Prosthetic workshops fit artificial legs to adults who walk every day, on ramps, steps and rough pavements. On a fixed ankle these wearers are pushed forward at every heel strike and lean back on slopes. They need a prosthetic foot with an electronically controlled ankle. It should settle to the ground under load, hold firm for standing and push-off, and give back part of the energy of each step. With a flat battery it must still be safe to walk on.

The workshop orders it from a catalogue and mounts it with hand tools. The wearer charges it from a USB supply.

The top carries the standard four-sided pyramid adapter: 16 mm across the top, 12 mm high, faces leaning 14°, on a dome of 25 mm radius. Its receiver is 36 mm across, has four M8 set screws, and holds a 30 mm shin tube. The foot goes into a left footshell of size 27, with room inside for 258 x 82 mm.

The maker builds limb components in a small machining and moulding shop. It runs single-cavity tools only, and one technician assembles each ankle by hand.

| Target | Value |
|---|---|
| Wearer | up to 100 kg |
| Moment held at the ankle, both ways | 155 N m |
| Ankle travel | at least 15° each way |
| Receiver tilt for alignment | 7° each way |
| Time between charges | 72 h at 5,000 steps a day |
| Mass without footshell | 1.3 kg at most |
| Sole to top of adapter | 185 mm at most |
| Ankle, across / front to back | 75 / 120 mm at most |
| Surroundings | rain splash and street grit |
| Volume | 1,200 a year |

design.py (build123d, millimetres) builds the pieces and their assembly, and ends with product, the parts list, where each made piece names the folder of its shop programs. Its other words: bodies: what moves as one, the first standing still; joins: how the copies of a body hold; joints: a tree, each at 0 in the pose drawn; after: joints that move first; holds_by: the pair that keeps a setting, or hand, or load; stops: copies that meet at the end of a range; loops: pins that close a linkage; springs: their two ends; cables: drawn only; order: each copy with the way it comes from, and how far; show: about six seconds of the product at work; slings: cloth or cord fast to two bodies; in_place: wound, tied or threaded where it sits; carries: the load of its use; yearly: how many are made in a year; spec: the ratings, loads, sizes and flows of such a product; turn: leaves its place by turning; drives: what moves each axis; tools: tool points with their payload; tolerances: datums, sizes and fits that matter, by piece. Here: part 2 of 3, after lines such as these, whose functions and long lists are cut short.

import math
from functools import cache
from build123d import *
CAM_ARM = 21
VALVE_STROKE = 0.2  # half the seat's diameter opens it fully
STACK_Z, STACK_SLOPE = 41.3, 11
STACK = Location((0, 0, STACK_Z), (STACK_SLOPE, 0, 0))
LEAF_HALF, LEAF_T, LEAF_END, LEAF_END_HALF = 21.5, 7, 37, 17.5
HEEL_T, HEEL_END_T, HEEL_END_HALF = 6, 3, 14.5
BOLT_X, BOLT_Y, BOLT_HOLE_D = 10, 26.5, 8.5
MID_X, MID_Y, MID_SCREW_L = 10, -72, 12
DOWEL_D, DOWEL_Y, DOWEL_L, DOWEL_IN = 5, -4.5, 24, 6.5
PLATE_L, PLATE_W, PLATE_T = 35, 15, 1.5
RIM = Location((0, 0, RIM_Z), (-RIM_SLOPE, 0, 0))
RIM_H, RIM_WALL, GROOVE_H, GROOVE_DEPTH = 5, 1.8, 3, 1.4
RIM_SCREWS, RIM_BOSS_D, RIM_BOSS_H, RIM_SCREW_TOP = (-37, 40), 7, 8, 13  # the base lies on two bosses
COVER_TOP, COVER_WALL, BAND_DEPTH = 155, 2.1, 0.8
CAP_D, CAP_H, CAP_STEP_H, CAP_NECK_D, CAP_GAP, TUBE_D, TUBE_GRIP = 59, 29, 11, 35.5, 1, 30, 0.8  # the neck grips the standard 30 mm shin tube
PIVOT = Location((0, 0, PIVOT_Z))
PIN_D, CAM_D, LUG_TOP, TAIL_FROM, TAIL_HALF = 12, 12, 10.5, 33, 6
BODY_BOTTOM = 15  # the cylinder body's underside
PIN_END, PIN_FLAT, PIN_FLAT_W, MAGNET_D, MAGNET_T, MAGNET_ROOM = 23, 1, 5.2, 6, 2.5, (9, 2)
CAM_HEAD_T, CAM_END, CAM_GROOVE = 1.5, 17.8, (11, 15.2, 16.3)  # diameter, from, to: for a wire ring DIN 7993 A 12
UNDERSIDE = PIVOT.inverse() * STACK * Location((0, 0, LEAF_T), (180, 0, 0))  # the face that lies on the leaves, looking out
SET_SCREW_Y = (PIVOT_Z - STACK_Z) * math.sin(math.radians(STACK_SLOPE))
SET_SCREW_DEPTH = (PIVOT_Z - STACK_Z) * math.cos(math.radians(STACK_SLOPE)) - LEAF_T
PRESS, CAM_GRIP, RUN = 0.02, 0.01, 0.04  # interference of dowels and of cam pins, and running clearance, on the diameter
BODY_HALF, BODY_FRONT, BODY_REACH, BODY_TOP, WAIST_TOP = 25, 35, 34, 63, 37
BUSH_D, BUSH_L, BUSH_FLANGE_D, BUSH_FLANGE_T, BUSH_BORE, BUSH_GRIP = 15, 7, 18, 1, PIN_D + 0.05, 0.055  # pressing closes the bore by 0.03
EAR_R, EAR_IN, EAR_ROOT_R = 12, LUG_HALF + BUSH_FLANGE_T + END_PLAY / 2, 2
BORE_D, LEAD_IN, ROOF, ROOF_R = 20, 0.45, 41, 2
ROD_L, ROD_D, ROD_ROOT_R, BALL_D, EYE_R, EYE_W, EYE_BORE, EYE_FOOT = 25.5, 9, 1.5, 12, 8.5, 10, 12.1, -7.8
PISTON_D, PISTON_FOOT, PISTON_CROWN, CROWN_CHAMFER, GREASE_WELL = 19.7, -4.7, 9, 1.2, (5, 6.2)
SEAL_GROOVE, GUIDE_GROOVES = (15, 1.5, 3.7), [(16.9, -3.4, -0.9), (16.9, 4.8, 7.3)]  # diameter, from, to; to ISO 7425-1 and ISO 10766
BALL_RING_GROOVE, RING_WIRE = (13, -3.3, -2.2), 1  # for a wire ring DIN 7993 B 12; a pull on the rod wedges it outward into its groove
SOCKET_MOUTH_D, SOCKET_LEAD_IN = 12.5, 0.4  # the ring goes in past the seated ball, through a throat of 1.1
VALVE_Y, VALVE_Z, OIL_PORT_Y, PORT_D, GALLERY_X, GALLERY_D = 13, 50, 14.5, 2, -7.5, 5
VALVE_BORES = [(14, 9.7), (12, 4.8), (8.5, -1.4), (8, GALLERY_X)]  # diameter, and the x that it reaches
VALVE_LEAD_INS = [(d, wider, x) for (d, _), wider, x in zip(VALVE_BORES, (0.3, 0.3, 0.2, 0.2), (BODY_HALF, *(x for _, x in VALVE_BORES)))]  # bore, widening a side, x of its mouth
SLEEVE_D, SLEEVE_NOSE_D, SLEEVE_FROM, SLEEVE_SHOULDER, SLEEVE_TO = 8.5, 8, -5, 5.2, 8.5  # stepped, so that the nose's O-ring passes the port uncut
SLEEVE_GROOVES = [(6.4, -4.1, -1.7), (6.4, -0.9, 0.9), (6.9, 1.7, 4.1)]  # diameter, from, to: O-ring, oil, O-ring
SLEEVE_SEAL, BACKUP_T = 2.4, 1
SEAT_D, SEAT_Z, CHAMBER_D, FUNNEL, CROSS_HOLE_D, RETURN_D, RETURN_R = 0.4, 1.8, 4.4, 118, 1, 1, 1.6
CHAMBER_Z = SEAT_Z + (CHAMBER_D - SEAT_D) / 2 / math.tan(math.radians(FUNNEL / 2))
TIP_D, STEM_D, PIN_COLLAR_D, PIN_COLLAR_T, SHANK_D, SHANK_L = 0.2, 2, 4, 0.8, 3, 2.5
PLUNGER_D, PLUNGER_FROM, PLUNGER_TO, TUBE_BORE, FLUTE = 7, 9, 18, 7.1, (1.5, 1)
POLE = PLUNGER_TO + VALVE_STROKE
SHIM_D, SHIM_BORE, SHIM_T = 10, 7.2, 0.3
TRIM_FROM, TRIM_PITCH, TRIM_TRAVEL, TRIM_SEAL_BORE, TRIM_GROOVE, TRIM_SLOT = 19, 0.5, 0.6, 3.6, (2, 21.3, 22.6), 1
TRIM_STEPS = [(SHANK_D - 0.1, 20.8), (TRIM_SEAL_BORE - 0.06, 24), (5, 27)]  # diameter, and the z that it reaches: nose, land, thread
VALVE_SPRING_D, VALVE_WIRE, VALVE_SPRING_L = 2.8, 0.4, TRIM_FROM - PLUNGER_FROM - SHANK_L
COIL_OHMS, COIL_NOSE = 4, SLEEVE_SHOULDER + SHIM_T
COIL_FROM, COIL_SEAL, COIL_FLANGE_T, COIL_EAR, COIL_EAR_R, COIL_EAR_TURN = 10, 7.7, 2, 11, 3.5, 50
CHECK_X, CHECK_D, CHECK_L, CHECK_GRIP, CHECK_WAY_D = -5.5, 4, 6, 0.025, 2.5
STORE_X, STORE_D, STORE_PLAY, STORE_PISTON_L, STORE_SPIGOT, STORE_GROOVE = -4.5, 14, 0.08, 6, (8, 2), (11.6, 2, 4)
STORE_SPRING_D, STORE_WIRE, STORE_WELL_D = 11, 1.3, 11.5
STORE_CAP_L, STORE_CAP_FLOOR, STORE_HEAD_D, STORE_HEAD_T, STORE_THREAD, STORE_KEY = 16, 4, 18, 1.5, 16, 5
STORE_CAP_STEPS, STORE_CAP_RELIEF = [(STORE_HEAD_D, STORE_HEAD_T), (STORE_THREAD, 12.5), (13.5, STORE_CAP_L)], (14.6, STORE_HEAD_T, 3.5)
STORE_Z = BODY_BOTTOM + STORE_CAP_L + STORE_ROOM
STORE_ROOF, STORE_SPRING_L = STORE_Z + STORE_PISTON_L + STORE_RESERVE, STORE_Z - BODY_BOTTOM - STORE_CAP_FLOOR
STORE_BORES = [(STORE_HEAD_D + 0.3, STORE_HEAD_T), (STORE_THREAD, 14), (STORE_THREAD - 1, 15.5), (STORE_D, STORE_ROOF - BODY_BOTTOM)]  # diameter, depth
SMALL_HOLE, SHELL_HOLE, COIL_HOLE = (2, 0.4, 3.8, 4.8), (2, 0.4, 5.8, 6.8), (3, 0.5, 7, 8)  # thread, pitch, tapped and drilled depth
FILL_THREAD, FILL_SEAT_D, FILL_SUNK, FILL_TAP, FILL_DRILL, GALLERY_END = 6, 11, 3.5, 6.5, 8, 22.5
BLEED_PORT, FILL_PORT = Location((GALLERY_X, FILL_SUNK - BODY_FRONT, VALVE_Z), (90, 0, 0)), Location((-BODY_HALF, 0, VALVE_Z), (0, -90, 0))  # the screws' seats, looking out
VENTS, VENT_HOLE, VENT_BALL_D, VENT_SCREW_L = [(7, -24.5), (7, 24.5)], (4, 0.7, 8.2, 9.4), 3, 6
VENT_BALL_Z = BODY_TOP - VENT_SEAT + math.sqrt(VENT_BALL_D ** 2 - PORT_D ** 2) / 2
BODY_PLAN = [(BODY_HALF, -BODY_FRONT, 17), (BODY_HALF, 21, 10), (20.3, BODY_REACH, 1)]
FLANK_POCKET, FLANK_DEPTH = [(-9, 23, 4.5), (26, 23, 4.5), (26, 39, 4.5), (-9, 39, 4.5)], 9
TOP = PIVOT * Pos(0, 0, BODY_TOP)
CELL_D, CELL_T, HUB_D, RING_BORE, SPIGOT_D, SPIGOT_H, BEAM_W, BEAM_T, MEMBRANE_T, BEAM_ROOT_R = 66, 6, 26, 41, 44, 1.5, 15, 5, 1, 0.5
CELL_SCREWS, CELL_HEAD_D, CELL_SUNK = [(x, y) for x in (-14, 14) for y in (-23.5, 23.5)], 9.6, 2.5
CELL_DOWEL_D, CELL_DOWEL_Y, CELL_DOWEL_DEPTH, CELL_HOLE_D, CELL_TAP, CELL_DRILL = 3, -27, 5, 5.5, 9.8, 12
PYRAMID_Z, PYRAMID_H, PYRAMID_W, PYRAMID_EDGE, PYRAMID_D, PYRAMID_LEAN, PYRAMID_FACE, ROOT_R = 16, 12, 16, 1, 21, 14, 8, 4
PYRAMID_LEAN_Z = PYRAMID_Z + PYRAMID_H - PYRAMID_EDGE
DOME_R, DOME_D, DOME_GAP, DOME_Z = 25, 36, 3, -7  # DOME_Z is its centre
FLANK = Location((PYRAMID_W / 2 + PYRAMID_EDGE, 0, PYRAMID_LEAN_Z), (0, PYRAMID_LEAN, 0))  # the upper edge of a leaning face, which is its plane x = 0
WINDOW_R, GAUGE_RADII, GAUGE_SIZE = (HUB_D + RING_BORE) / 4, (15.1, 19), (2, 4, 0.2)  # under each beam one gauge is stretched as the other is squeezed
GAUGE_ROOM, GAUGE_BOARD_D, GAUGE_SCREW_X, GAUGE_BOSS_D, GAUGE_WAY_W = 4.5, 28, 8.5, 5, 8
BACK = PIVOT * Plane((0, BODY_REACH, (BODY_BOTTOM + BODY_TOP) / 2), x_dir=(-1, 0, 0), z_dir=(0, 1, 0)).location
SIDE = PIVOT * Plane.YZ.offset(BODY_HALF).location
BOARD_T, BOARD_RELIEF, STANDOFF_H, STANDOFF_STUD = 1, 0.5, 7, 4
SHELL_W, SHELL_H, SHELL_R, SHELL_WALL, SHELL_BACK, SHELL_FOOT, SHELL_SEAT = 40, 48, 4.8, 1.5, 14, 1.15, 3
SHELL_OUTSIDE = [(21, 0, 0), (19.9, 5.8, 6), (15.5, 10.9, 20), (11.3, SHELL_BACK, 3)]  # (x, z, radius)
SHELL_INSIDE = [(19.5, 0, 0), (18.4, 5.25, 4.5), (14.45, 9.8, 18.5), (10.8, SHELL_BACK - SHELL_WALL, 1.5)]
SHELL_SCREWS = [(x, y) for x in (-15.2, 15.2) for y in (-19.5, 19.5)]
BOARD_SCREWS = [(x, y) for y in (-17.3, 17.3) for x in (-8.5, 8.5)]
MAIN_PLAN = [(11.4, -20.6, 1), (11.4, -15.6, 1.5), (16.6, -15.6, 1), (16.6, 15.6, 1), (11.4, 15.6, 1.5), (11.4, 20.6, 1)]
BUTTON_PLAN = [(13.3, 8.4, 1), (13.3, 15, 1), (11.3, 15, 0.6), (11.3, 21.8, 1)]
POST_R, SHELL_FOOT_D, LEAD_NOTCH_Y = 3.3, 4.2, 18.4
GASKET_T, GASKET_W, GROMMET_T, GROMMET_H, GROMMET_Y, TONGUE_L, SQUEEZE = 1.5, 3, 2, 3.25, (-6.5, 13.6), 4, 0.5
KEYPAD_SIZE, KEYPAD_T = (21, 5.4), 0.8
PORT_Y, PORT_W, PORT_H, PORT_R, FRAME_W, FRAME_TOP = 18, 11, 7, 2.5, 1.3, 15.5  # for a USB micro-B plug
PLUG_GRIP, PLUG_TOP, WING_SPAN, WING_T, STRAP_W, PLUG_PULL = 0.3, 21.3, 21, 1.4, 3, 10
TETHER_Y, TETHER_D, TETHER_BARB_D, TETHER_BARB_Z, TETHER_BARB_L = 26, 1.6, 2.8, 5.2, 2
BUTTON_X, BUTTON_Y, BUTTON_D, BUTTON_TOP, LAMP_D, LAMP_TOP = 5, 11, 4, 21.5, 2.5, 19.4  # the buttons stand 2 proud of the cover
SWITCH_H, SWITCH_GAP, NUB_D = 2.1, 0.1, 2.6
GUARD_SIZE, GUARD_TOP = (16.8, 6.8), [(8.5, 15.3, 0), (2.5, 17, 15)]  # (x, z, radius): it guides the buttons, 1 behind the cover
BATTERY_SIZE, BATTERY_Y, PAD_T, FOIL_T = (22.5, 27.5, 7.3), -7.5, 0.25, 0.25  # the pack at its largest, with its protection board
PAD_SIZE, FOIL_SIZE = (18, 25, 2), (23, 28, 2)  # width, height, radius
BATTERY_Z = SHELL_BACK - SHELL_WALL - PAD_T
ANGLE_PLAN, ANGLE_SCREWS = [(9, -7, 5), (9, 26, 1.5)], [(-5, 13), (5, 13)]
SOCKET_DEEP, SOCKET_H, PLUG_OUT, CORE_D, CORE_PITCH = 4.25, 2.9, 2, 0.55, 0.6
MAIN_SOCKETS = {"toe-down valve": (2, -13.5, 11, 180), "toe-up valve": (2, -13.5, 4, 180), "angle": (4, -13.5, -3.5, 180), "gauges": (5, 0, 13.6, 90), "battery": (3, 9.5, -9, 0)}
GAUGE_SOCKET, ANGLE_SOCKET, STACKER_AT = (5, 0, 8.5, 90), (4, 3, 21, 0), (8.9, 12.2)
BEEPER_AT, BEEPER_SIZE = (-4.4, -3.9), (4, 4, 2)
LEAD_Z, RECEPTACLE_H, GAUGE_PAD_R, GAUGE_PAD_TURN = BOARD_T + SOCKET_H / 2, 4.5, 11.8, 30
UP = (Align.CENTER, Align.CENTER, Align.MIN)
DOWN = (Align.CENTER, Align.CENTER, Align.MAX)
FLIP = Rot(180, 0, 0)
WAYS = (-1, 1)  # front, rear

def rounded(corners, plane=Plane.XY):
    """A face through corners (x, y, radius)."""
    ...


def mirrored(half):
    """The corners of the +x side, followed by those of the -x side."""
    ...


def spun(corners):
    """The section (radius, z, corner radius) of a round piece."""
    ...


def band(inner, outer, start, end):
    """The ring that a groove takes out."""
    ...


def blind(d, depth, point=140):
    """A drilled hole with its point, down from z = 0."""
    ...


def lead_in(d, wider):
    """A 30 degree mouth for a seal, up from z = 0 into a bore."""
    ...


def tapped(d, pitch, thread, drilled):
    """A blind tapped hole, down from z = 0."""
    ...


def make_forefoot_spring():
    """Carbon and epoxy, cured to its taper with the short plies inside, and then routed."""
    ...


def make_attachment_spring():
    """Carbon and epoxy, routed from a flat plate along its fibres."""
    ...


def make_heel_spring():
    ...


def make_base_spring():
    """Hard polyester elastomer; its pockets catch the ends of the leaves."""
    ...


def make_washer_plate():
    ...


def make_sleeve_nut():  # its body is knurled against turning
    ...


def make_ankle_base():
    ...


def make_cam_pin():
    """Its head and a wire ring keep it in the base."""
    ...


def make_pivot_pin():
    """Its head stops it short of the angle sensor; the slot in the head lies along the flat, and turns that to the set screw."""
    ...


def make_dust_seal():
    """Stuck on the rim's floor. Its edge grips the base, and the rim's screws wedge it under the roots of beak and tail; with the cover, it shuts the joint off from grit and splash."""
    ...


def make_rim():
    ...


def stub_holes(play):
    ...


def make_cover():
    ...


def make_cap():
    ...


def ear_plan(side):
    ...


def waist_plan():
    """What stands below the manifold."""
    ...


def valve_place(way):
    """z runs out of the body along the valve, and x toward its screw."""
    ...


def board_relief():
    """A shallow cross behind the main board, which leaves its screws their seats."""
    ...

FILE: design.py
def make_cylinder_body():
    with BuildPart() as body:
        extrude(rounded(mirrored([(BODY_HALF + 8, -BODY_FRONT, 0), (BODY_HALF + 8, BODY_REACH, 0)]), Plane.XY.offset(BODY_BOTTOM)), amount=BODY_TOP - BODY_BOTTOM)
        for side in (1, -1):
            extrude(rounded(ear_plan(side), Plane.XY.offset(BODY_BOTTOM)), amount=-BODY_BOTTOM - EAR_R)
        fillet([e for e in body.edges().filter_by_position(Axis.Z, BODY_BOTTOM, BODY_BOTTOM) if abs(e.center().X) < BODY_HALF + 6 and abs(e.center().Y) < EAR_R + 1], EAR_ROOT_R)
        extrude(rounded(mirrored(BODY_PLAN)), amount=BODY_TOP, both=True, mode=Mode.INTERSECT)
        with BuildSketch(Plane.XY.offset(WAIST_TOP)):
            Rectangle(2 * BODY_HALF + 2, 2 * BODY_FRONT + 2)
            add(rounded(waist_plan()), mode=Mode.SUBTRACT)
        extrude(amount=BODY_BOTTOM - WAIST_TOP, mode=Mode.SUBTRACT)
        with BuildSketch(Plane.YZ):  # the ears' round ends
            Rectangle(2 * EAR_R + 2, EAR_R + 1, align=(Align.CENTER, Align.MAX))
            Circle(EAR_R, mode=Mode.SUBTRACT)
        extrude(amount=BODY_HALF, both=True, mode=Mode.SUBTRACT)
        for side in (1, -1):
            extrude(rounded(FLANK_POCKET, Plane.YZ.offset(side * BODY_HALF)), amount=-side * FLANK_DEPTH, mode=Mode.SUBTRACT)
        # seats of the bushes
        with Locations(Plane.YZ):
            Hole(BUSH_D / 2)
        # the two cylinders, each with a port to its valve and a check valve from the gallery
        for way in WAYS:
            with Locations((0, way * CAM_ARM, BODY_BOTTOM)):
                add(Solid.revolve(spun([(0, 0), (BORE_D / 2, 0), (BORE_D / 2, ROOF - BODY_BOTTOM, ROOF_R), (0, ROOF - BODY_BOTTOM)]), 360, Axis.Z), mode=Mode.SUBTRACT)
                add(lead_in(BORE_D, LEAD_IN), mode=Mode.SUBTRACT)
            with Locations((0, way * OIL_PORT_Y, ROOF)):
                Cylinder(PORT_D / 2, VALVE_Z - ROOF, align=UP, mode=Mode.SUBTRACT)
            with Locations((CHECK_X, way * CAM_ARM, ROOF)):
                Cylinder(CHECK_D / 2, CHECK_L, align=UP, mode=Mode.SUBTRACT)
            with Locations(Pos(CHECK_X, way * CAM_ARM, ROOF) * FLIP):
                add(blind(CHECK_WAY_D, VALVE_Z - ROOF, 118), mode=Mode.SUBTRACT)
            for d, x in VALVE_BORES:
                with Locations(valve_place(way) * Pos(0, 0, x)):
                    Cylinder(d / 2, BODY_HALF - x, align=UP, mode=Mode.SUBTRACT)
            for d, wider, x in VALVE_LEAD_INS:
                with Locations(valve_place(way) * Pos(0, 0, x) * FLIP):
                    add(lead_in(d, wider), mode=Mode.SUBTRACT)
            with Locations(valve_place(way) * Pos(COIL_EAR, 0, BODY_HALF)):
                add(tapped(*COIL_HOLE), mode=Mode.SUBTRACT)
        with Locations(*((x, y, BODY_TOP) for x, y in VENTS)):  # the cylinders' bleed ports
            add(tapped(*VENT_HOLE), mode=Mode.SUBTRACT)
            Cylinder(PORT_D / 2, BODY_TOP - ROOF + 1, align=DOWN, mode=Mode.SUBTRACT)
        # the gallery is drilled and bled from the front, and filled from the inner side through a third check valve
        with Locations(BLEED_PORT):
            Cylinder(FILL_SEAT_D / 2, FILL_SUNK, align=UP, mode=Mode.SUBTRACT)
            add(blind(GALLERY_D, BODY_FRONT - FILL_SUNK + GALLERY_END), mode=Mode.SUBTRACT)
        with Locations(FILL_PORT):
            for d, depth in ((GALLERY_D, FILL_DRILL), (CHECK_D, FILL_DRILL + CHECK_L), (CHECK_WAY_D, BODY_HALF + GALLERY_X)):
                Cylinder(d / 2, depth, align=DOWN, mode=Mode.SUBTRACT)
        with Locations(BLEED_PORT, FILL_PORT):
            Cylinder(FILL_THREAD / 2, FILL_TAP, align=DOWN, mode=Mode.SUBTRACT)  # M6
        # the compensator's bore; the second step is tapped M16 x 1
        with Locations((STORE_X, 0, BODY_BOTTOM)):
            for d, depth in STORE_BORES:
                Cylinder(d / 2, depth, align=UP, mode=Mode.SUBTRACT)
            with Locations((0, 0, STORE_BORES[2][1])):
                add(lead_in(STORE_D, LEAD_IN), mode=Mode.SUBTRACT)
        with Locations((GALLERY_X, 0, STORE_ROOF)):
            Cylinder(PORT_D / 2, VALVE_Z - STORE_ROOF, align=UP, mode=Mode.SUBTRACT)
        # seat of the transducer and room for the gauge board
        with Locations((0, 0, BODY_TOP)):
            Cylinder(SPIGOT_D / 2, GAUGE_ROOM, align=DOWN, mode=Mode.SUBTRACT)
            Box(GAUGE_WAY_W, BODY_REACH, GAUGE_ROOM, align=(Align.CENTER, Align.MIN, Align.MAX), mode=Mode.SUBTRACT)
            with Locations(*CELL_SCREWS):
                add(tapped(5, 0.8, CELL_TAP, CELL_DRILL), mode=Mode.SUBTRACT)
            with Locations((0, CELL_DOWEL_Y)):
                add(blind(CELL_DOWEL_D - PRESS, CELL_DOWEL_DEPTH), mode=Mode.SUBTRACT)
        # seats of the other boards and of the shell
        extrude(rounded(board_relief(), Plane(PIVOT.inverse() * BACK)), amount=-BOARD_RELIEF, mode=Mode.SUBTRACT)
        with Locations(PIVOT.inverse() * BACK):
            with Locations(*BOARD_SCREWS):
                add(tapped(*SMALL_HOLE), mode=Mode.SUBTRACT)
            with Locations(*SHELL_SCREWS):
                add(tapped(*SHELL_HOLE), mode=Mode.SUBTRACT)
        with Locations(PIVOT.inverse() * SIDE):
            with Locations(*ANGLE_SCREWS):
                add(tapped(*SMALL_HOLE), mode=Mode.SUBTRACT)
    return body.part


def make_bush():
    """Pressed in from between the ears, so that its flange takes the thrust."""
    with BuildPart() as bush:
        Cylinder(BUSH_FLANGE_D / 2, BUSH_FLANGE_T, align=DOWN)
        Cylinder((BUSH_D + BUSH_GRIP) / 2, BUSH_L, align=UP)
        Hole(BUSH_BORE / 2)
        ends = bush.edges().filter_by(GeomType.CIRCLE).group_by(Axis.Z)
        chamfer([*ends[0], *ends[-1]], 0.3)
    return bush.part


def rod_section():
    """Half of a push rod as it is turned: (radius, z) about the middle of its eye."""
    with BuildSketch() as section:
        Circle(EYE_R)
        with Locations((0, ROD_L)):
            Circle((BALL_D - RUN) / 2)
        Rectangle(ROD_D, ROD_L, align=(Align.CENTER, Align.MIN))
        fillet(section.vertices().filter_by(lambda corner: abs(abs(corner.X) - ROD_D / 2) < 0.01), ROD_ROOT_R)
        with Locations((0, EYE_FOOT)):
            Rectangle(EYE_R + 1, 2 * ROD_L, align=(Align.MIN, Align.MIN), mode=Mode.INTERSECT)
    return section.sketch.face()


def make_push_rod():
    with BuildPart() as push_rod:
        revolve(Plane.XZ * rod_section(), Axis.Z)
        for side, outward in ((1, Align.MIN), (-1, Align.MAX)):
            with Locations((side * EYE_W / 2, 0)):
                Box(EYE_R, 2 * EYE_R, 2 * EYE_R, align=(outward, Align.CENTER, Align.CENTER), mode=Mode.SUBTRACT)
        with Locations(Plane.YZ):
            Hole(EYE_BORE / 2)
    return push_rod.part


def make_piston():
    well_d, well_z = GREASE_WELL
    with BuildPart() as piston:
        with Locations((0, 0, PISTON_FOOT)):
            Cylinder(PISTON_D / 2, PISTON_CROWN - PISTON_FOOT, align=UP)
        chamfer(piston.edges().sort_by(Axis.Z)[0], 0.3)
        chamfer(piston.edges().sort_by(Axis.Z)[-1], CROWN_CHAMFER)
        add([band(d, BORE_D, start, end) for d, start, end in (SEAL_GROOVE, *GUIDE_GROOVES)], mode=Mode.SUBTRACT)
        # the ball's socket
        revolve(spun([(0, PISTON_FOOT), (BALL_D / 2, PISTON_FOOT), (BALL_D / 2, BALL_D / 2, BALL_D / 2), (0, BALL_D / 2)]), Axis.Z, mode=Mode.SUBTRACT)
        Cylinder(well_d / 2, well_z, align=UP, mode=Mode.SUBTRACT)
        add(band(well_d, *BALL_RING_GROOVE), mode=Mode.SUBTRACT)
        with Locations((0, 0, PISTON_FOOT)):
            Cylinder(SOCKET_MOUTH_D / 2, BALL_RING_GROOVE[1] - PISTON_FOOT, align=UP, mode=Mode.SUBTRACT)
            add(lead_in(SOCKET_MOUTH_D, SOCKET_LEAD_IN), mode=Mode.SUBTRACT)
    return piston.part


def make_valve_sleeve():
    """Oil comes in by the cross hole, rises through the seat, and leaves by two holes in the nose. The chamber and the solenoid see only the gallery's 2.5 bar."""
    with BuildPart() as sleeve:
        for d, start, end in ((SLEEVE_NOSE_D - RUN, SLEEVE_FROM, 0), (SLEEVE_D - RUN, 0, SLEEVE_SHOULDER), (TUBE_BORE + PRESS, SLEEVE_SHOULDER, SLEEVE_TO)):
            with Locations((0, 0, start)):
                Cylinder(d / 2, end - start, align=UP)
        ends = sleeve.edges().filter_by(GeomType.CIRCLE).sort_by(Axis.Z)
        chamfer([ends[0], ends[-1]], 0.3)
        add([band(d, SLEEVE_D, start, end) for d, start, end in SLEEVE_GROOVES], mode=Mode.SUBTRACT)
        with Locations((0, 0, SLEEVE_TO)):
            add(blind(CHAMBER_D, SLEEVE_TO - CHAMBER_Z, FUNNEL), mode=Mode.SUBTRACT)
        Cylinder(SEAT_D / 2, CHAMBER_Z, align=UP, mode=Mode.SUBTRACT)
        with Locations(Plane.YZ):
            Hole(CROSS_HOLE_D / 2)
        with Locations((0, -RETURN_R), (0, RETURN_R)):
            Hole(RETURN_D / 2)
    return sleeve.part


def pin_section():
    """Corners (radius, z) of the valve pin from its 90 degree point to its shank, as it sits on the seat."""
    collar, end, shank = PLUNGER_FROM - PIN_COLLAR_T, PLUNGER_FROM + SHANK_L, (SHANK_D + PRESS) / 2
    return [*((d / 2, SEAT_Z + (d - SEAT_D) / 2) for d in (TIP_D, STEM_D)), (STEM_D / 2, collar), (PIN_COLLAR_D / 2, collar), (PIN_COLLAR_D / 2, PLUNGER_FROM), (shank, PLUNGER_FROM),
            (shank, end - 0.3), (shank - 0.3, end)]


def make_valve_pin():
    """Only the plunger guides it, so that its point finds the seat by itself."""
    corners = pin_section()
    with BuildPart() as pin:
        revolve(spun([(0, corners[0][1]), *corners, (0, corners[-1][1])]), Axis.Z)
    return pin.part


def make_trim_screw():
    """Sets the spring, and with it the pressure at which the valve relieves; then it is locked."""
    (_, land), (thread_d, top) = TRIM_STEPS[1:]
    with BuildPart() as trim:
        for d, start, end in zip((d for d, _ in TRIM_STEPS), (TRIM_FROM, *(z for _, z in TRIM_STEPS)), (z for _, z in TRIM_STEPS)):
            with Locations((0, 0, start)):
                Cylinder(d / 2, end - start, align=UP)
        chamfer(trim.edges().filter_by_position(Axis.Z, land, land).sort_by(SortBy.RADIUS)[-1], 0.35)
        add(band(TRIM_GROOVE[0], thread_d, *TRIM_GROOVE[1:]), mode=Mode.SUBTRACT)
        with Locations((0, 0, top)):
            Box(thread_d + 1, TRIM_SLOT, TRIM_SLOT, align=DOWN, mode=Mode.SUBTRACT)
    return trim.part


def make_valve_spring():
    return ring(VALVE_SPRING_D, VALVE_SPRING_D - 2 * VALVE_WIRE, VALVE_SPRING_L)


def make_compensator_piston():
    (d, start, end), (spigot_d, spigot_l) = STORE_GROOVE, STORE_SPIGOT
    with BuildPart() as piston:
        Cylinder((STORE_D - STORE_PLAY) / 2, STORE_PISTON_L, align=UP)
        Cylinder(spigot_d / 2, spigot_l, align=DOWN)
        ends = piston.edges().filter_by(GeomType.CIRCLE).sort_by(Axis.Z)
        chamfer([ends[0], ends[-1]], 0.3)
        add(band(d, STORE_D, start, end), mode=Mode.SUBTRACT)
    return piston.part


def make_compensator_spring():
    return ring(STORE_SPRING_D, STORE_SPRING_D - 2 * STORE_WIRE, STORE_SPRING_L)


def make_compensator_cap():
    """Its stem stops the piston. Its key socket vents the spring's room, and lets a depth gauge read the charge."""
    with BuildPart() as cap:
        for d, height in STORE_CAP_STEPS:
            Cylinder(d / 2, height, align=UP)
        d, start, end = STORE_CAP_RELIEF
        add(band(d, STORE_HEAD_D, start, end), mode=Mode.SUBTRACT)
        chamfer(cap.edges().filter_by(GeomType.CIRCLE).filter_by(lambda e: abs(e.radius - STORE_THREAD / 2) < 0.01).sort_by(Axis.Z)[-1], 0.7)
        with Locations((0, 0, STORE_CAP_FLOOR)):
            Cylinder(STORE_WELL_D / 2, STORE_CAP_L, align=UP, mode=Mode.SUBTRACT)
        with BuildSketch():
            RegularPolygon(STORE_KEY / 2, 6, major_radius=False)
        extrude(amount=STORE_CAP_FLOOR, mode=Mode.SUBTRACT)
    return cap.part


def dome_z(r):
    return DOME_Z + math.sqrt(DOME_R ** 2 - r ** 2)


def dome_root():
    """The ends (radius, z) of the blend from the post's turned corners, which lean as its faces do, into the dome."""
    lean, centre = math.radians(PYRAMID_LEAN), Vector(0, DOME_Z)
    out, down = Vector(math.cos(lean), -math.sin(lean)), Vector(-math.sin(lean), -math.cos(lean))
    start = Vector(PYRAMID_D / 2, PYRAMID_LEAN_Z) + out * ROOT_R - centre
    middle = out * start.dot(out) - down * math.sqrt((DOME_R + ROOT_R) ** 2 - start.dot(out) ** 2)
    return [(end.X, end.Y) for end in (centre + middle - out * ROOT_R, centre + middle * DOME_R / (DOME_R + ROOT_R))]


def pyramid_section():
    """Half of the transducer as it is turned: (radius, z)."""
    hub, post, brim, top, spigot, under = HUB_D / 2, PYRAMID_D / 2, DOME_D / 2, PYRAMID_Z + PYRAMID_H, (SPIGOT_D - RUN) / 2, CELL_T - BEAM_T
    on_post, on_dome = dome_root()
    throat = [(hub + DOME_GAP / 2, CELL_T), (hub, CELL_T + DOME_GAP / 2), (hub + DOME_GAP / 2, CELL_T + DOME_GAP)]
    with BuildSketch() as section:
        with BuildLine():
            Polyline(on_post, (post, PYRAMID_LEAN_Z), (post - PYRAMID_EDGE, top), (0, top), (0, under), (RING_BORE / 2, under), (RING_BORE / 2, -SPIGOT_H), (spigot - 0.3, -SPIGOT_H),
                     (spigot, 0.3 - SPIGOT_H), (spigot, 0), (CELL_D / 2, 0), (CELL_D / 2, CELL_T), throat[0])
            ThreePointArc(*throat)
            Polyline(throat[-1], (brim, CELL_T + DOME_GAP), (brim, dome_z(brim)))
            RadiusArc((brim, dome_z(brim)), on_dome, -DOME_R)
            RadiusArc(on_dome, on_post, ROOT_R)
        make_face()
        fillet(section.vertices().sort_by_distance((RING_BORE / 2, under))[0], BEAM_ROOT_R)
    return section.sketch.face()


def cell_window():
    """One of the four pockets between the beams: the radius of its middle, its width, and the angle at which it starts."""
    width = (RING_BORE - HUB_D) / 2 - 0.5
    return WINDOW_R, width, math.degrees(math.asin((BEAM_W + width) / 2 / WINDOW_R))


def make_pyramid():
    """The pyramid adapter on its dome, carried by four beams. A skin joins the beams on top, so that gauges and board lie dry underneath.

    The neck is 13.9 across, with its corners turned away and a polished root of R4 all round. The receiver bears on dome and flats, and 155 N m is then 200 MPa in the root;
    all of it on the head alone would be 570, and 790 where the valves relieve. The beams' roots work at 500. The steel bears 600 at every step, and yields at over 1000."""
    top, under, (radius, width, start) = PYRAMID_Z + PYRAMID_H, CELL_T - BEAM_T, cell_window()
    flank = FLANK * spun([(0, -PYRAMID_FACE - ROOT_R, ROOT_R), (2 * ROOT_R, -PYRAMID_FACE - ROOT_R, ROOT_R), (2 * ROOT_R, PYRAMID_FACE), (0, PYRAMID_FACE)])
    edge = spun([(PYRAMID_W / 2, top), (PYRAMID_D / 2, top - (PYRAMID_D - PYRAMID_W) / 2), (PYRAMID_D / 2, top)])
    with BuildPart() as cell:
        revolve(Plane.XZ * pyramid_section(), Axis.Z)
        Box(2 * BODY_HALF, CELL_D + 2, 3 * top, mode=Mode.INTERSECT)
        for turn in range(0, 360, 90):
            for section in (flank, edge):
                extrude(Rot(0, 0, turn) * section, amount=DOME_D / 2, both=True, mode=Mode.SUBTRACT)
            with BuildSketch(Plane.XY):
                SlotArc(Edge.make_circle(radius, start_angle=turn + start, end_angle=turn + 90 - start), width)
            extrude(amount=CELL_T - MEMBRANE_T, mode=Mode.SUBTRACT)
        fillet(cell.edges().filter_by_position(Axis.Z, CELL_T - MEMBRANE_T, CELL_T - MEMBRANE_T), BEAM_ROOT_R)
        with Locations(*((x, y, CELL_T) for x, y in CELL_SCREWS)):
            CounterBoreHole(CELL_HOLE_D / 2, CELL_HEAD_D / 2, CELL_SUNK)
        fillet([e for e in cell.edges().filter_by_position(Axis.Z, CELL_T - CELL_SUNK, CELL_T - CELL_SUNK).filter_by(GeomType.CIRCLE) if abs(e.radius - CELL_HEAD_D / 2) < 0.01], BEAM_ROOT_R)
        with Locations((0, CELL_DOWEL_Y)):
            Hole(CELL_DOWEL_D / 2 + 0.05)
        with Locations(*(Pos(x, 0) * FLIP for x in (-GAUGE_SCREW_X, GAUGE_SCREW_X))):  # bosses for the gauge board
            Cylinder(GAUGE_BOSS_D / 2, under, align=DOWN)
            add(tapped(*SMALL_HOLE), mode=Mode.SUBTRACT)
    return cell.part


# ---------------------------------------------------------------- electronics
def board(plan, screws):
    with BuildPart() as bare:
        extrude(plan, amount=BOARD_T)
        with Locations(*screws):
            Hole(1.1)
    return bare.part


def main_plan():
    half = GAUGE_WAY_W / 2
    return mirrored([*MAIN_PLAN, (half, MAIN_PLAN[-1][1], 0.5), (half, LEAD_NOTCH_Y, 1)])


def make_main_board():
    return board(rounded(main_plan()), BOARD_SCREWS)


def make_button_board():
    return board(rounded(mirrored(BUTTON_PLAN)), BOARD_SCREWS[2:])


def make_gauge_board():
    return board(Face(Wire.make_circle(GAUGE_BOARD_D / 2)), [(-GAUGE_SCREW_X, 0), (GAUGE_SCREW_X, 0)])


def make_angle_board():
    return board(rounded(mirrored(ANGLE_PLAN)), ANGLE_SCREWS)


def shell_form(section, inset, start):
    with BuildPart() as form:
        with BuildSketch(Plane.XY.offset(start)):
            RectangleRounded(SHELL_W - 2 * inset, SHELL_H - 2 * inset, SHELL_R - inset)
        extrude(amount=SHELL_BACK, taper=1)
        extrude(spun(mirrored(section)), amount=SHELL_H, both=True, mode=Mode.INTERSECT)
    return form.part


@cache
def shell_room():
    """The hollow of the shell, round its four screw posts."""
    with BuildPart() as room:
        add(shell_form(SHELL_INSIDE, SHELL_WALL, SHELL_FOOT))
        for x, y in SHELL_SCREWS:
            out_x, out_y = math.copysign(8, x), math.copysign(8, y)
            corner = (x - math.copysign(POST_R, x), y - math.copysign(POST_R, y))
            post = [(*corner, POST_R), (x + out_x, corner[1], 0), (x + out_x, y + out_y, 0), (corner[0], y + out_y, 0)]
            extrude(rounded(post, Plane.XY.offset(SHELL_FOOT)), amount=SHELL_BACK, taper=-1, mode=Mode.SUBTRACT)
    return room.part

def make_shell():
    low, high = GROMMET_Y
    with BuildPart() as guard:
        with BuildSketch(Plane.XY.offset(SHELL_BACK)):
            with Locations((0, BUTTON_Y)):
                SlotOverall(*GUARD_SIZE)
        extrude(amount=BUTTON_TOP - SHELL_BACK, taper=1)
        extrude(spun(mirrored([(GUARD_TOP[0][0], SHELL_BACK, 0), *GUARD_TOP])), amount=SHELL_H, both=True, mode=Mode.INTERSECT)
    with BuildPart() as shell:
        add(shell_form(SHELL_OUTSIDE, 0, SHELL_FOOT))
        add(shell_room(), mode=Mode.SUBTRACT)
        with BuildSketch(Plane.XY.offset(SHELL_BACK)):  # the frame on which the port's plug seats
            with Locations((0, PORT_Y)):
                RectangleRounded(PORT_W + 2 * FRAME_W, PORT_H + 2 * FRAME_W, PORT_R + FRAME_W)
        extrude(amount=FRAME_TOP - SHELL_BACK, taper=1)
        add(guard.part)
        with Locations(*SHELL_SCREWS):
            Cylinder(SHELL_FOOT_D / 2, SHELL_FOOT, align=UP)  # feet that set the gasket's squeeze
            Hole(1.2)
            with Locations((0, 0, SHELL_SEAT)):
                Cone(2.1, 2.3, SHELL_BACK - SHELL_SEAT, align=UP, mode=Mode.SUBTRACT)
        with BuildSketch(Plane.XY.offset(SHELL_SEAT)):
            with Locations((0, PORT_Y)):
                RectangleRounded(PORT_W, PORT_H, PORT_R)
        extrude(amount=BUTTON_TOP, mode=Mode.SUBTRACT)
        with BuildSketch(Plane.XY.offset(SHELL_BACK - SHELL_WALL)):
            add(stub_holes(0.1))
        extrude(amount=BUTTON_TOP - SHELL_BACK + SHELL_WALL, taper=-0.6, mode=Mode.SUBTRACT)
        with Locations((-SHELL_W / 2, (low + high) / 2)):
            Box(2 * GASKET_W, high - low, GROMMET_H - SQUEEZE, align=UP, mode=Mode.SUBTRACT)
    return shell.part


def make_gasket():
    """With a comb in which the shell squeezes the three leads from the side, and a tongue that shuts the gauge lead's way under the pyramid."""
    low, high = GROMMET_Y
    with BuildPart() as gasket:
        with BuildSketch():
            RectangleRounded(SHELL_W, SHELL_H, SHELL_R)
            add(rounded(mirrored([(x + 0.4, y + math.copysign(0.4, y), r) for x, y, r in MAIN_PLAN])), mode=Mode.SUBTRACT)
            with Locations(*SHELL_SCREWS):
                Circle(SHELL_FOOT_D / 2, mode=Mode.SUBTRACT)
        extrude(amount=GASKET_T)
        with Locations((-SHELL_W / 2, (low + high) / 2)):
            Box(GROMMET_T, high - low, GROMMET_H, align=(Align.MIN, Align.CENTER, Align.MIN))
        for ways, _, y, _ in (MAIN_SOCKETS[name] for name in ("toe-up valve", "toe-down valve", "angle")):
            with Locations((-SHELL_W / 2, y, LEAD_Z - CORE_PITCH / 2)):
                Box(3 * GROMMET_T, ways * CORE_PITCH, GROMMET_H, align=UP, mode=Mode.SUBTRACT)
        with BuildSketch():
            with Locations((0, SHELL_H / 2 - GAUGE_ROOM)):
                Rectangle(GAUGE_WAY_W + SQUEEZE, GAUGE_ROOM + SQUEEZE, align=(Align.CENTER, Align.MIN))
                Rectangle(GAUGE_SOCKET[0] * CORE_PITCH, 2 * CORE_PITCH, mode=Mode.SUBTRACT)
        extrude(amount=-TONGUE_L, taper=0.5)
    return gasket.part


def make_keypad():
    """Clear silicone of 70 Shore A: its middle stub leads the lamp's light out. A button works its 2 N switch after 0.7 of travel, with 1.3 still proud of the cover."""
    under, floor = SHELL_BACK - SHELL_WALL, 2 * BOARD_T + STANDOFF_H
    with BuildPart() as pad:
        with BuildSketch(Plane.XY.offset(under)):
            RectangleRounded(*KEYPAD_SIZE, 1)
        extrude(amount=-KEYPAD_T)
        with Locations((-BUTTON_X, 0, under), (BUTTON_X, 0, under)):
            Cylinder(BUTTON_D / 2, BUTTON_TOP - under, align=UP)
            Cylinder(NUB_D / 2, under - floor - SWITCH_H - SWITCH_GAP, align=DOWN)
        with Locations((0, 0, under)):
            Cylinder(LAMP_D / 2, LAMP_TOP - under, align=UP)
        fillet(pad.edges().filter_by_position(Axis.Z, LAMP_TOP, BUTTON_TOP).filter_by(GeomType.CIRCLE), 0.6)
        with Locations(*((side * (KEYPAD_SIZE[0] / 2 - 1), 0, under) for side in (1, -1))):  # feet on the button board
            Box(1.5, 3, under - floor + SQUEEZE, align=DOWN)
    return pad.part


def make_port_plug():
    """Its shoulder seats on the shell's frame, and a fingernail gets under its wings. Pulled out, it swings aside on its tether."""
    start, height, wings = SHELL_BACK - SHELL_WALL, PORT_H + PLUG_GRIP, PLUG_TOP - WING_T
    with BuildPart() as plug:
        with BuildSketch(Plane.XY.offset(start)):
            RectangleRounded(PORT_W + PLUG_GRIP, height, PORT_R)
        extrude(amount=FRAME_TOP - start)
        chamfer(plug.edges().group_by(Axis.Z)[0], 0.3)
        with BuildSketch(Plane.XY.offset(FRAME_TOP)):
            RectangleRounded(PORT_W + 2 * FRAME_W, height, PORT_R)
        extrude(amount=wings - FRAME_TOP)
        with BuildSketch(Plane.XY.offset(wings)):
            SlotOverall(WING_SPAN, height + 1)
            SlotCenterPoint((0, (TETHER_Y - PORT_Y) / 2), (0, TETHER_Y - PORT_Y), STRAP_W)
        extrude(amount=WING_T)
        fillet(plug.edges().group_by(Axis.Z)[-1], 0.6)
        with Locations((0, TETHER_Y - PORT_Y, TETHER_BARB_Z)):
            Cylinder(TETHER_D / 2, wings - TETHER_BARB_Z, align=UP)
            Cone(TETHER_D / 2 - 0.2, TETHER_BARB_D / 2, TETHER_BARB_L, align=DOWN)
        with BuildSketch(Plane.XY.offset(start)):
            RectangleRounded(PORT_W - 2, PORT_H - 2.4, 1)
        extrude(amount=PLUG_TOP - start - 2, mode=Mode.SUBTRACT)
    return plug.part


def make_battery_pad():
    with BuildPart() as pad:
        with BuildSketch():
            RectangleRounded(*PAD_SIZE)
        extrude(amount=PAD_T)
    return pad.part


def make_battery_foil():
    """Keeps the board's parts off the cell's pouch."""
    with BuildPart() as foil:
        with BuildSketch():
            RectangleRounded(*FOIL_SIZE)
        extrude(amount=FOIL_T)
    return foil.part


# ---------------------------------------------------------------- bought parts
def ring(outer, bore, height):
    with BuildPart() as part:
        Cylinder(outer / 2, height, align=UP)
        Hole(bore / 2)
    return part.part


def split_ring(outer, bore, height):
    with BuildPart() as part:
        add(ring(outer, bore, height))
        Box(outer, 0.4, height, align=(Align.MIN, Align.CENTER, Align.MIN), mode=Mode.SUBTRACT)
    return part.part


def o_ring(bore, cord):
    with BuildPart() as part:
        Torus((bore + cord) / 2, cord / 2)
    return part.part


def ball(d):
    with BuildPart() as part:
        Sphere(d / 2)
    return part.part


def rod(d, length, end):
    with BuildPart() as part:
        Cylinder(d / 2, length, align=UP)
        chamfer(part.edges().filter_by(GeomType.CIRCLE), end)
    return part.part


def screw(d, length, head, head_d, head_h, key):
    """head: "cap", "button", "pan", "hexagon", or "none" for a set screw."""
    tip, r = min(0.12 * d, 0.6), head_d / 2
    with BuildPart() as part:
        Cylinder(d / 2, length, align=DOWN)
        chamfer(part.edges().sort_by(Axis.Z)[0], tip)
        if head == "hexagon":
            with BuildSketch():
                RegularPolygon(r, 6, major_radius=False)
            extrude(amount=head_h)
            return part.part
        if head != "none":
            shoulder, crown = {"cap": (0.9, 0.9), "button": (0.15, 0.45), "pan": (0.45, 0.6)}[head]
            with BuildSketch(Plane.XZ):
                with BuildLine():
                    Polyline((crown * r, head_h), (0, head_h), (0, 0), (r, 0), (r, shoulder * head_h))
                    SagittaArc((r, shoulder * head_h), (crown * r, head_h), -0.1 * (1 - crown) * r)
                make_face()
            revolve(axis=Axis.Z)
        with BuildSketch(Plane.XY.offset(head_h)):
            if head == "pan":
                Rectangle(key, key / 4)
                Rectangle(key / 4, key)
            else:
                RegularPolygon(key / 2, 6, major_radius=False)
        extrude(amount=-0.55 * (head_h or d), mode=Mode.SUBTRACT)
    return part.part


def make_midfoot_screw():
    """ISO 7380-2: its flange spreads the load on the laminate."""
    with BuildPart() as part:
        Cylinder(17.8 / 2, 1.45, align=UP)
        fillet(part.edges().sort_by(Axis.Z)[-1], 1)
        add(screw(8, MID_SCREW_L, "button", 13.2, 4.4, 5))
    return part.part


def make_solenoid():
    """Wet pull solenoid with a flange, and a tapped way through its pole. It has 300 turns and 28.5 mm2 of pole face, and the rest of its magnetic path equals 0.16 of air.

    A cell at its cut-off of 3.3 V, behind 0.55 ohm, drives 0.68 A through the coil at 40 C: 0.71 T and 5.7 N across the 0.2 gap, against the spring's 4.1.
    With the plunger on its pole, 0.3 A holds with 5.6 N against 4.5."""
    (coil_d, _), (nose_d, _) = VALVE_BORES[:2]
    with BuildPart() as coil:
        for d, start in ((nose_d, COIL_NOSE), (coil_d, COIL_FROM)):
            with Locations((0, 0, start)):
                Cylinder(d / 2 - 0.03, BODY_HALF - start, align=UP)
        add(band(nose_d - 1.6, nose_d, COIL_SEAL - 0.7, COIL_SEAL + 0.7), mode=Mode.SUBTRACT)
        lean = math.acos((coil_d / 2 - COIL_EAR_R) / COIL_EAR)
        with BuildSketch(Plane.XY.offset(BODY_HALF)):
            Circle(coil_d / 2)
            add(rounded([(x + r * math.cos(lean), side * r * math.sin(lean)) for x, r, side in ((0, coil_d / 2, -1), (COIL_EAR, COIL_EAR_R, -1), (COIL_EAR, COIL_EAR_R, 1), (0, coil_d / 2, 1))]))
            with Locations((COIL_EAR, 0)):
                Circle(COIL_EAR_R)
                Circle(1.7, mode=Mode.SUBTRACT)
        extrude(amount=COIL_FLANGE_T)
        Cylinder(TUBE_BORE / 2, POLE, align=UP, mode=Mode.SUBTRACT)
        for d, start in zip((SHANK_D, TRIM_SEAL_BORE, TRIM_STEPS[2][0]), (POLE, *(z - TRIM_TRAVEL for _, z in TRIM_STEPS))):
            with Locations((0, 0, start)):
                Cylinder(d / 2, BODY_HALF, align=UP, mode=Mode.SUBTRACT)
    return coil.part


def make_check_valve():
    with BuildPart() as valve:
        add(ring(CHECK_D + CHECK_GRIP, 1.8, CHECK_L))
        with Locations((0, 0, CHECK_L / 2)):
            Cylinder(1, 2)
    return valve.part


def make_plunger():
    """Two flutes let the oil past it."""
    width, depth = FLUTE
    with BuildPart() as plunger:
        with Locations((0, 0, PLUNGER_FROM)):
            add(ring(PLUNGER_D, SHANK_D, PLUNGER_TO - PLUNGER_FROM))
            with PolarLocations(PLUNGER_D / 2, 2):
                Box(2 * depth, width, PLUNGER_TO - PLUNGER_FROM, align=UP, mode=Mode.SUBTRACT)
    return plunger.part


def wire_ring(bore, gap):
    with BuildPart() as part:
        Torus((bore + RING_WIRE) / 2, RING_WIRE / 2)
        Box(bore, gap, 2 * RING_WIRE, align=(Align.MIN, Align.CENTER, Align.CENTER), mode=Mode.SUBTRACT)
    return part.part


def make_battery():
    with BuildPart() as cell:
        Box(*BATTERY_SIZE, align=DOWN)
        fillet(cell.edges().filter_by(Axis.Y), 1.5)
    return cell.part


def make_standoff():
    with BuildPart() as post:
        with BuildSketch():
            RegularPolygon(1.75, 6, major_radius=False)
        extrude(amount=STANDOFF_H)
        Cylinder(1, STANDOFF_STUD, align=DOWN)
        with Locations((0, 0, STANDOFF_H)):
            Cylinder(1, 4.5, align=DOWN, mode=Mode.SUBTRACT)
    return post.part


def block(length, width, height):
    with BuildPart() as part:
        Box(length, width, height, align=UP)
    return part.part


def socket(ways):
    """JST SH, side entry: its mouth is at x = 0 and faces +x."""
    with BuildPart() as part:
        Box(SOCKET_DEEP, ways + 2, SOCKET_H, align=(Align.MAX, Align.CENTER, Align.MIN))
        with Locations((0, 0, SOCKET_H / 2)):
            Box(3, ways + 1, 1.9, align=(Align.MAX, Align.CENTER, Align.CENTER), mode=Mode.SUBTRACT)
    return part.part


def plug(ways):
    with BuildPart() as part:
        with Locations((0, 0, SOCKET_H / 2)):
            Box(3, ways + 1 + 2 * PRESS, 1.9, align=(Align.MAX, Align.CENTER, Align.CENTER))
            Box(PLUG_OUT, ways + 2, 2.6, align=(Align.MIN, Align.CENTER, Align.CENTER))
    return part.part


def stacker(male):
    """Board-to-board header or receptacle, 2 x 3 at 1.27 mm; z = 0 is its board."""
    with BuildPart() as part:
        Box(3.2, 4.2, STANDOFF_H - RECEPTACLE_H if male else RECEPTACLE_H, align=UP)
        with Locations((0, 0, STANDOFF_H - RECEPTACLE_H if male else RECEPTACLE_H)):
            with GridLocations(1.27, 1.27, 2, 3):
                Box(0.4, 0.4, 3, align=UP if male else DOWN, mode=Mode.ADD if male else Mode.SUBTRACT)
    return part.part


# ---------------------------------------------------------------- places
ACROSS = [PIVOT * Plane.YZ.location, PIVOT * Plane.ZY.location]  # z along the pivot, out to +x and to -x
RODS = [PIVOT * Pos(0, way * CAM_ARM) for way in WAYS]
CAM_PINS = [place * Rot(0, -90, 0) for place in RODS]
PISTONS = [place * Pos(0, 0, ROD_L) for place in RODS]
VALVES = [PIVOT * valve_place(way) for way in WAYS]
CHECKS = [*(PIVOT * Pos(CHECK_X, way * CAM_ARM, ROOF) for way in WAYS), PIVOT * FILL_PORT * Pos(0, 0, -FILL_DRILL - CHECK_L)]
PORTS = [PIVOT * BLEED_PORT, PIVOT * FILL_PORT]
STORE = PIVOT * Pos(STORE_X, 0, 0)
GAUGE_BOARD = TOP * Rot(0, 180, 0)
BUTTON_BOARD = BACK * Pos(0, 0, BOARD_T + STANDOFF_H)
PIN_PLACE = PIVOT * Rot(STACK_SLOPE, 0, 0) * Rot(0, 90, 0)
BEAMS = [TOP * Rot(0, 0, turn) for turn in range(0, 360, 90)]
FILL_SEAL_T = 1


def mouth(on, _ways, x, y, turn):
    return on * Location((x, y, BOARD_T), (0, 0, turn))


MOUTHS = {name: mouth(BACK, *place) for name, place in MAIN_SOCKETS.items()}
VALVE_MOUTHS = [MOUTHS["toe-down valve"], MOUTHS["toe-up valve"]]
ANGLE_MOUTHS, GAUGE_MOUTHS = [MOUTHS["angle"], mouth(SIDE, *ANGLE_SOCKET)], [MOUTHS["gauges"], mouth(GAUGE_BOARD, *GAUGE_SOCKET)]


if __name__ == "__main__":
    small_screw = screw(2, 4, "pan", 4, 1.6, 2)
    assembly = Compound(children=[
        Location() * make_base_spring(),  # Base spring-1
        STACK * make_forefoot_spring(),  # Forefoot spring-1
        STACK * make_attachment_spring(),  # Attachment spring-1
        STACK * make_heel_spring(),  # Heel spring-1
        *[STACK * Pos(x, MID_Y, -0.2) * make_sleeve_nut() for x in (-MID_X, MID_X)],  # Sleeve nut
        *[STACK * Pos(x, MID_Y, -LEAF_T - HEEL_T) * FLIP * make_midfoot_screw() for x in (-MID_X, MID_X)],  # Midfoot screw
        STACK * Pos(0, BOLT_Y, -LEAF_T - PLATE_T) * make_washer_plate(),  # Washer plate-1
        *[STACK * Pos(x, BOLT_Y, -LEAF_T - PLATE_T) * FLIP * Rot(0, 0, 30) * screw(8, 25, "hexagon", 13, 5.3, 0) for x in (-BOLT_X, BOLT_X)],  # Main bolt
        STACK * Pos(0, DOWEL_Y, LEAF_T + DOWEL_IN - DOWEL_L) * rod(DOWEL_D, DOWEL_L, 0.5),  # Locating pin-1
        PIVOT * make_ankle_base(),  # Ankle base-1
        *[place * make_cam_pin() for place in CAM_PINS],  # Cam pin
        *[place * Pos(0, 0, sum(CAM_GROOVE[1:]) / 2) * wire_ring(CAM_GROOVE[0], 3) for place in CAM_PINS],  # Cam ring
        PIN_PLACE * make_pivot_pin(),  # Pivot pin-1
        PIN_PLACE * Pos(0, 0, PIN_END - MAGNET_T) * rod(MAGNET_D, MAGNET_T, 0.15),  # Magnet-1
        PIVOT * UNDERSIDE * Pos(0, -SET_SCREW_Y, 8 + PIN_D / 2 - PIN_FLAT - SET_SCREW_DEPTH) * screw(5, 8, "none", 0, 0, 2.5),  # Set screw-1
        RIM * make_rim(),  # Rim-1
        RIM * Pos(0, 0, RIM_H) * make_dust_seal(),  # Dust seal-1
        *[RIM * Pos(0, y, RIM_H - 2) * FLIP * screw(3, 10, "button", 5.7, 1.65, 2) for y in RIM_SCREWS],  # Rim screw
        PIVOT * make_cylinder_body(),  # Cylinder body-1
        *[side * Pos(0, 0, EAR_IN) * make_bush() for side in ACROSS],  # Bush
        *[place * make_push_rod() for place in RODS],  # Push rod
        *[place * make_piston() for place in PISTONS],  # Piston
        *[place * Pos(0, 0, sum(BALL_RING_GROOVE[1:]) / 2) * wire_ring(BALL_RING_GROOVE[0] - 2 * RING_WIRE, 6) for place in PISTONS],  # Ball ring
        *[place * Pos(0, 0, SEAL_GROOVE[1] + 0.1) * ring(BORE_D + 0.8, SEAL_GROOVE[0], 2) for place in PISTONS],  # Piston seal
        *[place * Pos(0, 0, start + 0.05) * split_ring(BORE_D - 0.06, d, 2.4) for place in PISTONS for d, start, _ in GUIDE_GROOVES],  # Guide ring
        *[place * make_check_valve() for place in CHECKS],  # Check valve
        *[place * make_valve_sleeve() for place in VALVES],  # Valve sleeve
        *[place * Pos(0, 0, -SLEEVE_SEAL) * o_ring(6, 1) for place in VALVES],  # Nose seal
        *[place * Pos(0, 0, SLEEVE_SEAL) * o_ring(6.5, 1) for place in VALVES],  # Sleeve seal
        *[place * Pos(0, 0, SLEEVE_GROOVES[0][1]) * split_ring(SLEEVE_NOSE_D, SLEEVE_GROOVES[0][0], BACKUP_T) for place in VALVES],  # Nose backup ring
        *[place * Pos(0, 0, SLEEVE_GROOVES[2][2] - BACKUP_T) * split_ring(SLEEVE_D, SLEEVE_GROOVES[2][0], BACKUP_T) for place in VALVES],  # Backup ring
        *[place * make_valve_pin() for place in VALVES],  # Valve pin
        *[place * Pos(0, 0, TRIM_FROM - VALVE_SPRING_L) * make_valve_spring() for place in VALVES],  # Valve spring
        *[place * Pos(0, 0, SLEEVE_SHOULDER) * ring(SHIM_D, SHIM_BORE, SHIM_T) for place in VALVES],  # Valve shim
        *[place * make_trim_screw() for place in VALVES],  # Trim screw
        *[place * Pos(0, 0, sum(TRIM_GROOVE[1:]) / 2) * o_ring(2, 1) for place in VALVES],  # Trim seal
        *[place * make_solenoid() for place in VALVES],  # Solenoid
        *[place * make_plunger() for place in VALVES],  # Solenoid plunger
        *[place * Pos(0, 0, COIL_SEAL) * o_ring(10, 1) for place in VALVES],  # Solenoid seal
        *[place * Pos(COIL_EAR, 0, BODY_HALF + COIL_FLANGE_T) * screw(3, 8, "button", 5.7, 1.65, 2) for place in VALVES],  # Solenoid screw
        STORE * Pos(0, 0, STORE_Z) * make_compensator_piston(),  # Compensator piston-1
        STORE * Pos(0, 0, STORE_Z + STORE_GROOVE[1] + 1) * o_ring(11, 1.5),  # Compensator seal-1
        STORE * Pos(0, 0, BODY_BOTTOM + STORE_CAP_FLOOR) * make_compensator_spring(),  # Compensator spring-1
        STORE * Pos(0, 0, BODY_BOTTOM) * make_compensator_cap(),  # Compensator cap-1
        *[place * ring(10, 6.2, FILL_SEAL_T) for place in PORTS],  # Fill seal
        *[place * Pos(0, 0, FILL_SEAL_T) * screw(FILL_THREAD, 6, "button", 10.5, 3.3, 4) for place in PORTS],  # Fill screw
        *[PIVOT * Pos(x, y, VENT_BALL_Z) * ball(VENT_BALL_D) for x, y in VENTS],  # Bleed ball
        *[PIVOT * Pos(x, y, VENT_BALL_Z + VENT_BALL_D / 2 + VENT_SCREW_L) * screw(VENT_HOLE[0], VENT_SCREW_L, "none", 0, 0, 2) for x, y in VENTS],  # Bleed screw
        TOP * make_pyramid(),  # Pyramid-1
        TOP * Pos(0, CELL_DOWEL_Y, -4) * rod(CELL_DOWEL_D, 8, 0.3),  # Pyramid dowel-1
        *[TOP * Pos(x, y, CELL_T - CELL_SUNK) * screw(5, 12, "cap", 8.5, 5, 4) for x, y in CELL_SCREWS],  # Pyramid screw
        *[beam * Pos(r, 0, CELL_T - BEAM_T - GAUGE_SIZE[2]) * block(*GAUGE_SIZE) for r in GAUGE_RADII for beam in BEAMS],  # Strain gauge
        GAUGE_BOARD * make_gauge_board(),  # Gauge board-1
        SIDE * make_angle_board(),  # Angle board-1
        BACK * make_main_board(),  # Main board-1
        BUTTON_BOARD * make_button_board(),  # Button board-1
        *[GAUGE_BOARD * Pos(x, 0, BOARD_T) * small_screw for x in (-GAUGE_SCREW_X, GAUGE_SCREW_X)],  # Board screw
        *[SIDE * Pos(x, y, BOARD_T) * small_screw for x, y in ANGLE_SCREWS],  # Board screw
        *[BACK * Pos(x, y, BOARD_T) * small_screw for x, y in BOARD_SCREWS[:2]],  # Board screw
        *[BUTTON_BOARD * Pos(x, y, BOARD_T) * small_screw for x, y in BOARD_SCREWS[2:]],  # Board screw
        *[BACK * Pos(x, y, BOARD_T) * make_standoff() for x, y in BOARD_SCREWS[2:]],  # Standoff
        BACK * Pos(*STACKER_AT, BOARD_T) * stacker(False),  # Board receptacle-1
        BUTTON_BOARD * Pos(*STACKER_AT) * FLIP * stacker(True),  # Board header-1
        BACK * Pos(*BEEPER_AT, BOARD_T) * block(*BEEPER_SIZE),  # Beeper-1
        *[place * socket(2) for place in VALVE_MOUTHS],  # Valve socket
        *[place * plug(2) for place in VALVE_MOUTHS],  # Valve plug
        MOUTHS["battery"] * socket(3),  # Battery socket-1
        MOUTHS["battery"] * plug(3),  # Battery plug-1
        *[place * socket(4) for place in ANGLE_MOUTHS],  # Angle socket
        *[place * plug(4) for place in ANGLE_MOUTHS],  # Angle plug
        *[place * socket(5) for place in GAUGE_MOUTHS],  # Gauge socket
        *[place * plug(5) for place in GAUGE_MOUTHS],  # Gauge plug
        BACK * make_gasket(),  # Gasket-1
        BACK * make_shell(),  # Electronics shell-1
        *[BACK * Pos(x, y, SHELL_SEAT) * screw(2, 8, "cap", 3.8, 2, 1.5) for x, y in SHELL_SCREWS],  # Shell screw
        BACK * Pos(0, BUTTON_Y) * make_keypad(),  # Keypad-1
        BACK * Pos(0, BATTERY_Y, BATTERY_Z) * make_battery_pad(),  # Battery pad-1
        BACK * Pos(0, BATTERY_Y, BATTERY_Z) * make_battery(),  # Battery-1
        BACK * Pos(0, BATTERY_Y, BATTERY_Z - BATTERY_SIZE[2] - FOIL_T) * make_battery_foil(),  # Battery foil-1
        Location() * make_cover(),  # Cover-1
        BACK * Pos(0, PORT_Y) * make_port_plug(),  # Port plug-1
        Pos(0, 0, COVER_TOP + CAP_GAP) * make_cap(),  # Cap-1
    ])


# ---------------------------------------------------------------- the product
def spot(place, *xyz):
    return [round(v, 3) for v in (place * Pos(*xyz)).position]


def way_of(place, *xyz):
    return [round(b - a, 4) for a, b in zip(place.position, (place * Pos(*xyz)).position)]


def lead(d, finish, *points):
    """A lead on the shin through (place, point, direction)."""
    return {"d": d, "finish": finish, "through": [["shin", spot(place, *at), way_of(place, *along)] for place, at, along in points]}


def ribbon(ways, across, *points):
    """A lead's cores side by side, along the direction across. Where the lead twists, a point ends in a direction of its own."""
    cores, sideways = [], [Vector(point[3] if len(point) > 3 else across).normalized() for point in points]
    for k, colour in enumerate(("red", "black", "white", "blue", "yellow")[:ways]):
        beside = (k - (ways - 1) / 2) * CORE_PITCH
        cores.append(lead(CORE_D, f"{colour} plastic", *((Pos(side * beside) * place, at, along) for side, (place, at, along, *_) in zip(sideways, points))))
    return cores


def out_of_shell(name):
    """From a plug on the main board through the gasket's comb, and forward along the body's side."""
    _, x, y, _ = MAIN_SOCKETS[name]
    return [(BACK, (x - PLUG_OUT, y, LEAD_Z), (-1, 0, 0)), (BACK, (-19.6, y, LEAD_Z), (-1, 0, 0)), (BACK, (-22.6, y, 0.2), (-0.3, 0, -1))]


def battery_core(side, colour):
    """One core of the cell's lead. It lies in a loop beside the cell, so that the shell can be held aside while it is plugged in."""
    _, x, y, _ = MAIN_SOCKETS["battery"]
    off, edge, top, high = side * CORE_PITCH, BATTERY_SIZE[0] / 2, BATTERY_Y + BATTERY_SIZE[1] / 2, BATTERY_Z - 4
    points = [((x + PLUG_OUT, y + off, LEAD_Z), X), ((edge + 3.6 + off, y - 3, LEAD_Z + 0.3), NY), ((edge + 3.2 + off, y - 5.8, (LEAD_Z + high) / 2), Z), ((edge + 2.6 + off, y - 3, high), Y),
              ((edge + 2.4 + off, top - 6, high), Y), ((edge, top - 2.8 + off, high), NX)]
    return lead(CORE_D, f"{colour} plastic", *((BACK, at, along) for at, along in points))


def gauge_leads(beam):
    """Two enamelled wires from each of a beam's gauges, round the board's edge to their pads."""
    foil, under, wires = GAUGE_SIZE[1] / 2, CELL_T - BEAM_T - GAUGE_SIZE[2], []
    for r, side in zip(GAUGE_RADII, (1, -1)):
        for tab in (1, -1):
            to_pad = beam * Rot(0, 0, side * (GAUGE_PAD_TURN - 4 * tab))
            wires.append(lead(0.2, "copper", (beam, (r - tab * GAUGE_SIZE[0] / 4, side * foil, under), (0, side, -0.3)), (to_pad, (GAUGE_BOARD_D / 2 + 0.4, 0, -BOARD_T - 0.3), (-1, 0, -0.4)),
                              (to_pad, (GAUGE_PAD_R, 0, -BOARD_T - 0.1), (-1, 0, 0.1))))
    return wires


def copies(name, *numbers):
    return [f"{name}-{n}" for n in numbers]


def made(folder, material, finish, **more):
    return {"folder": folder, "material": material, "finish": finish, **more}


def bought(name, finish, material, grams, **more):
    return {"bought": name, "finish": finish, "material": material, "grams": grams, **more}


def thread(male, d, pitch, start, end, at=(0, 0)):
    return {"male": male, "d": d, "pitch": pitch, "from": [*at, start], "to": [*at, end]}


def put(names, way, travel):
    return {"put": [names] if isinstance(names, str) else names, "from": list(way), "travel": travel}


X, Y, Z, NX, NY, NZ = (1, 0, 0), (0, 1, 0), (0, 0, 1), (-1, 0, 0), (0, -1, 0), (0, 0, -1)
OVER_STACK, UNDER_STACK, UNDER_RIM = way_of(STACK, *Z), way_of(STACK, *NZ), way_of(RIM, *NZ)
GREY, CARBON, BOARD = "#5c5d60 plastic", "#35332d plastic", "green plastic"
PREPREG = "carbon and epoxy prepreg, 60% fibre"
SOLENOID = f"pull solenoid 14 mm, wet plunger for 10 bar, {COIL_OHMS} ohm, 3.7 V 3.4 W at 10% duty, stroke {VALVE_STROKE} mm, pulls 5.7 N at 0.68 A, holds 5.6 N at 0.3 A without limit"
LEADS = {"Valve": (2, 2), "Battery": (3, 1), "Angle": (4, 2), "Gauge": (5, 2)}  # ways, count
CYLINDERS, DIRECTIONS = ((1, "front"), (2, "rear")), ((1, "toe-up"), (2, "toe-down"))
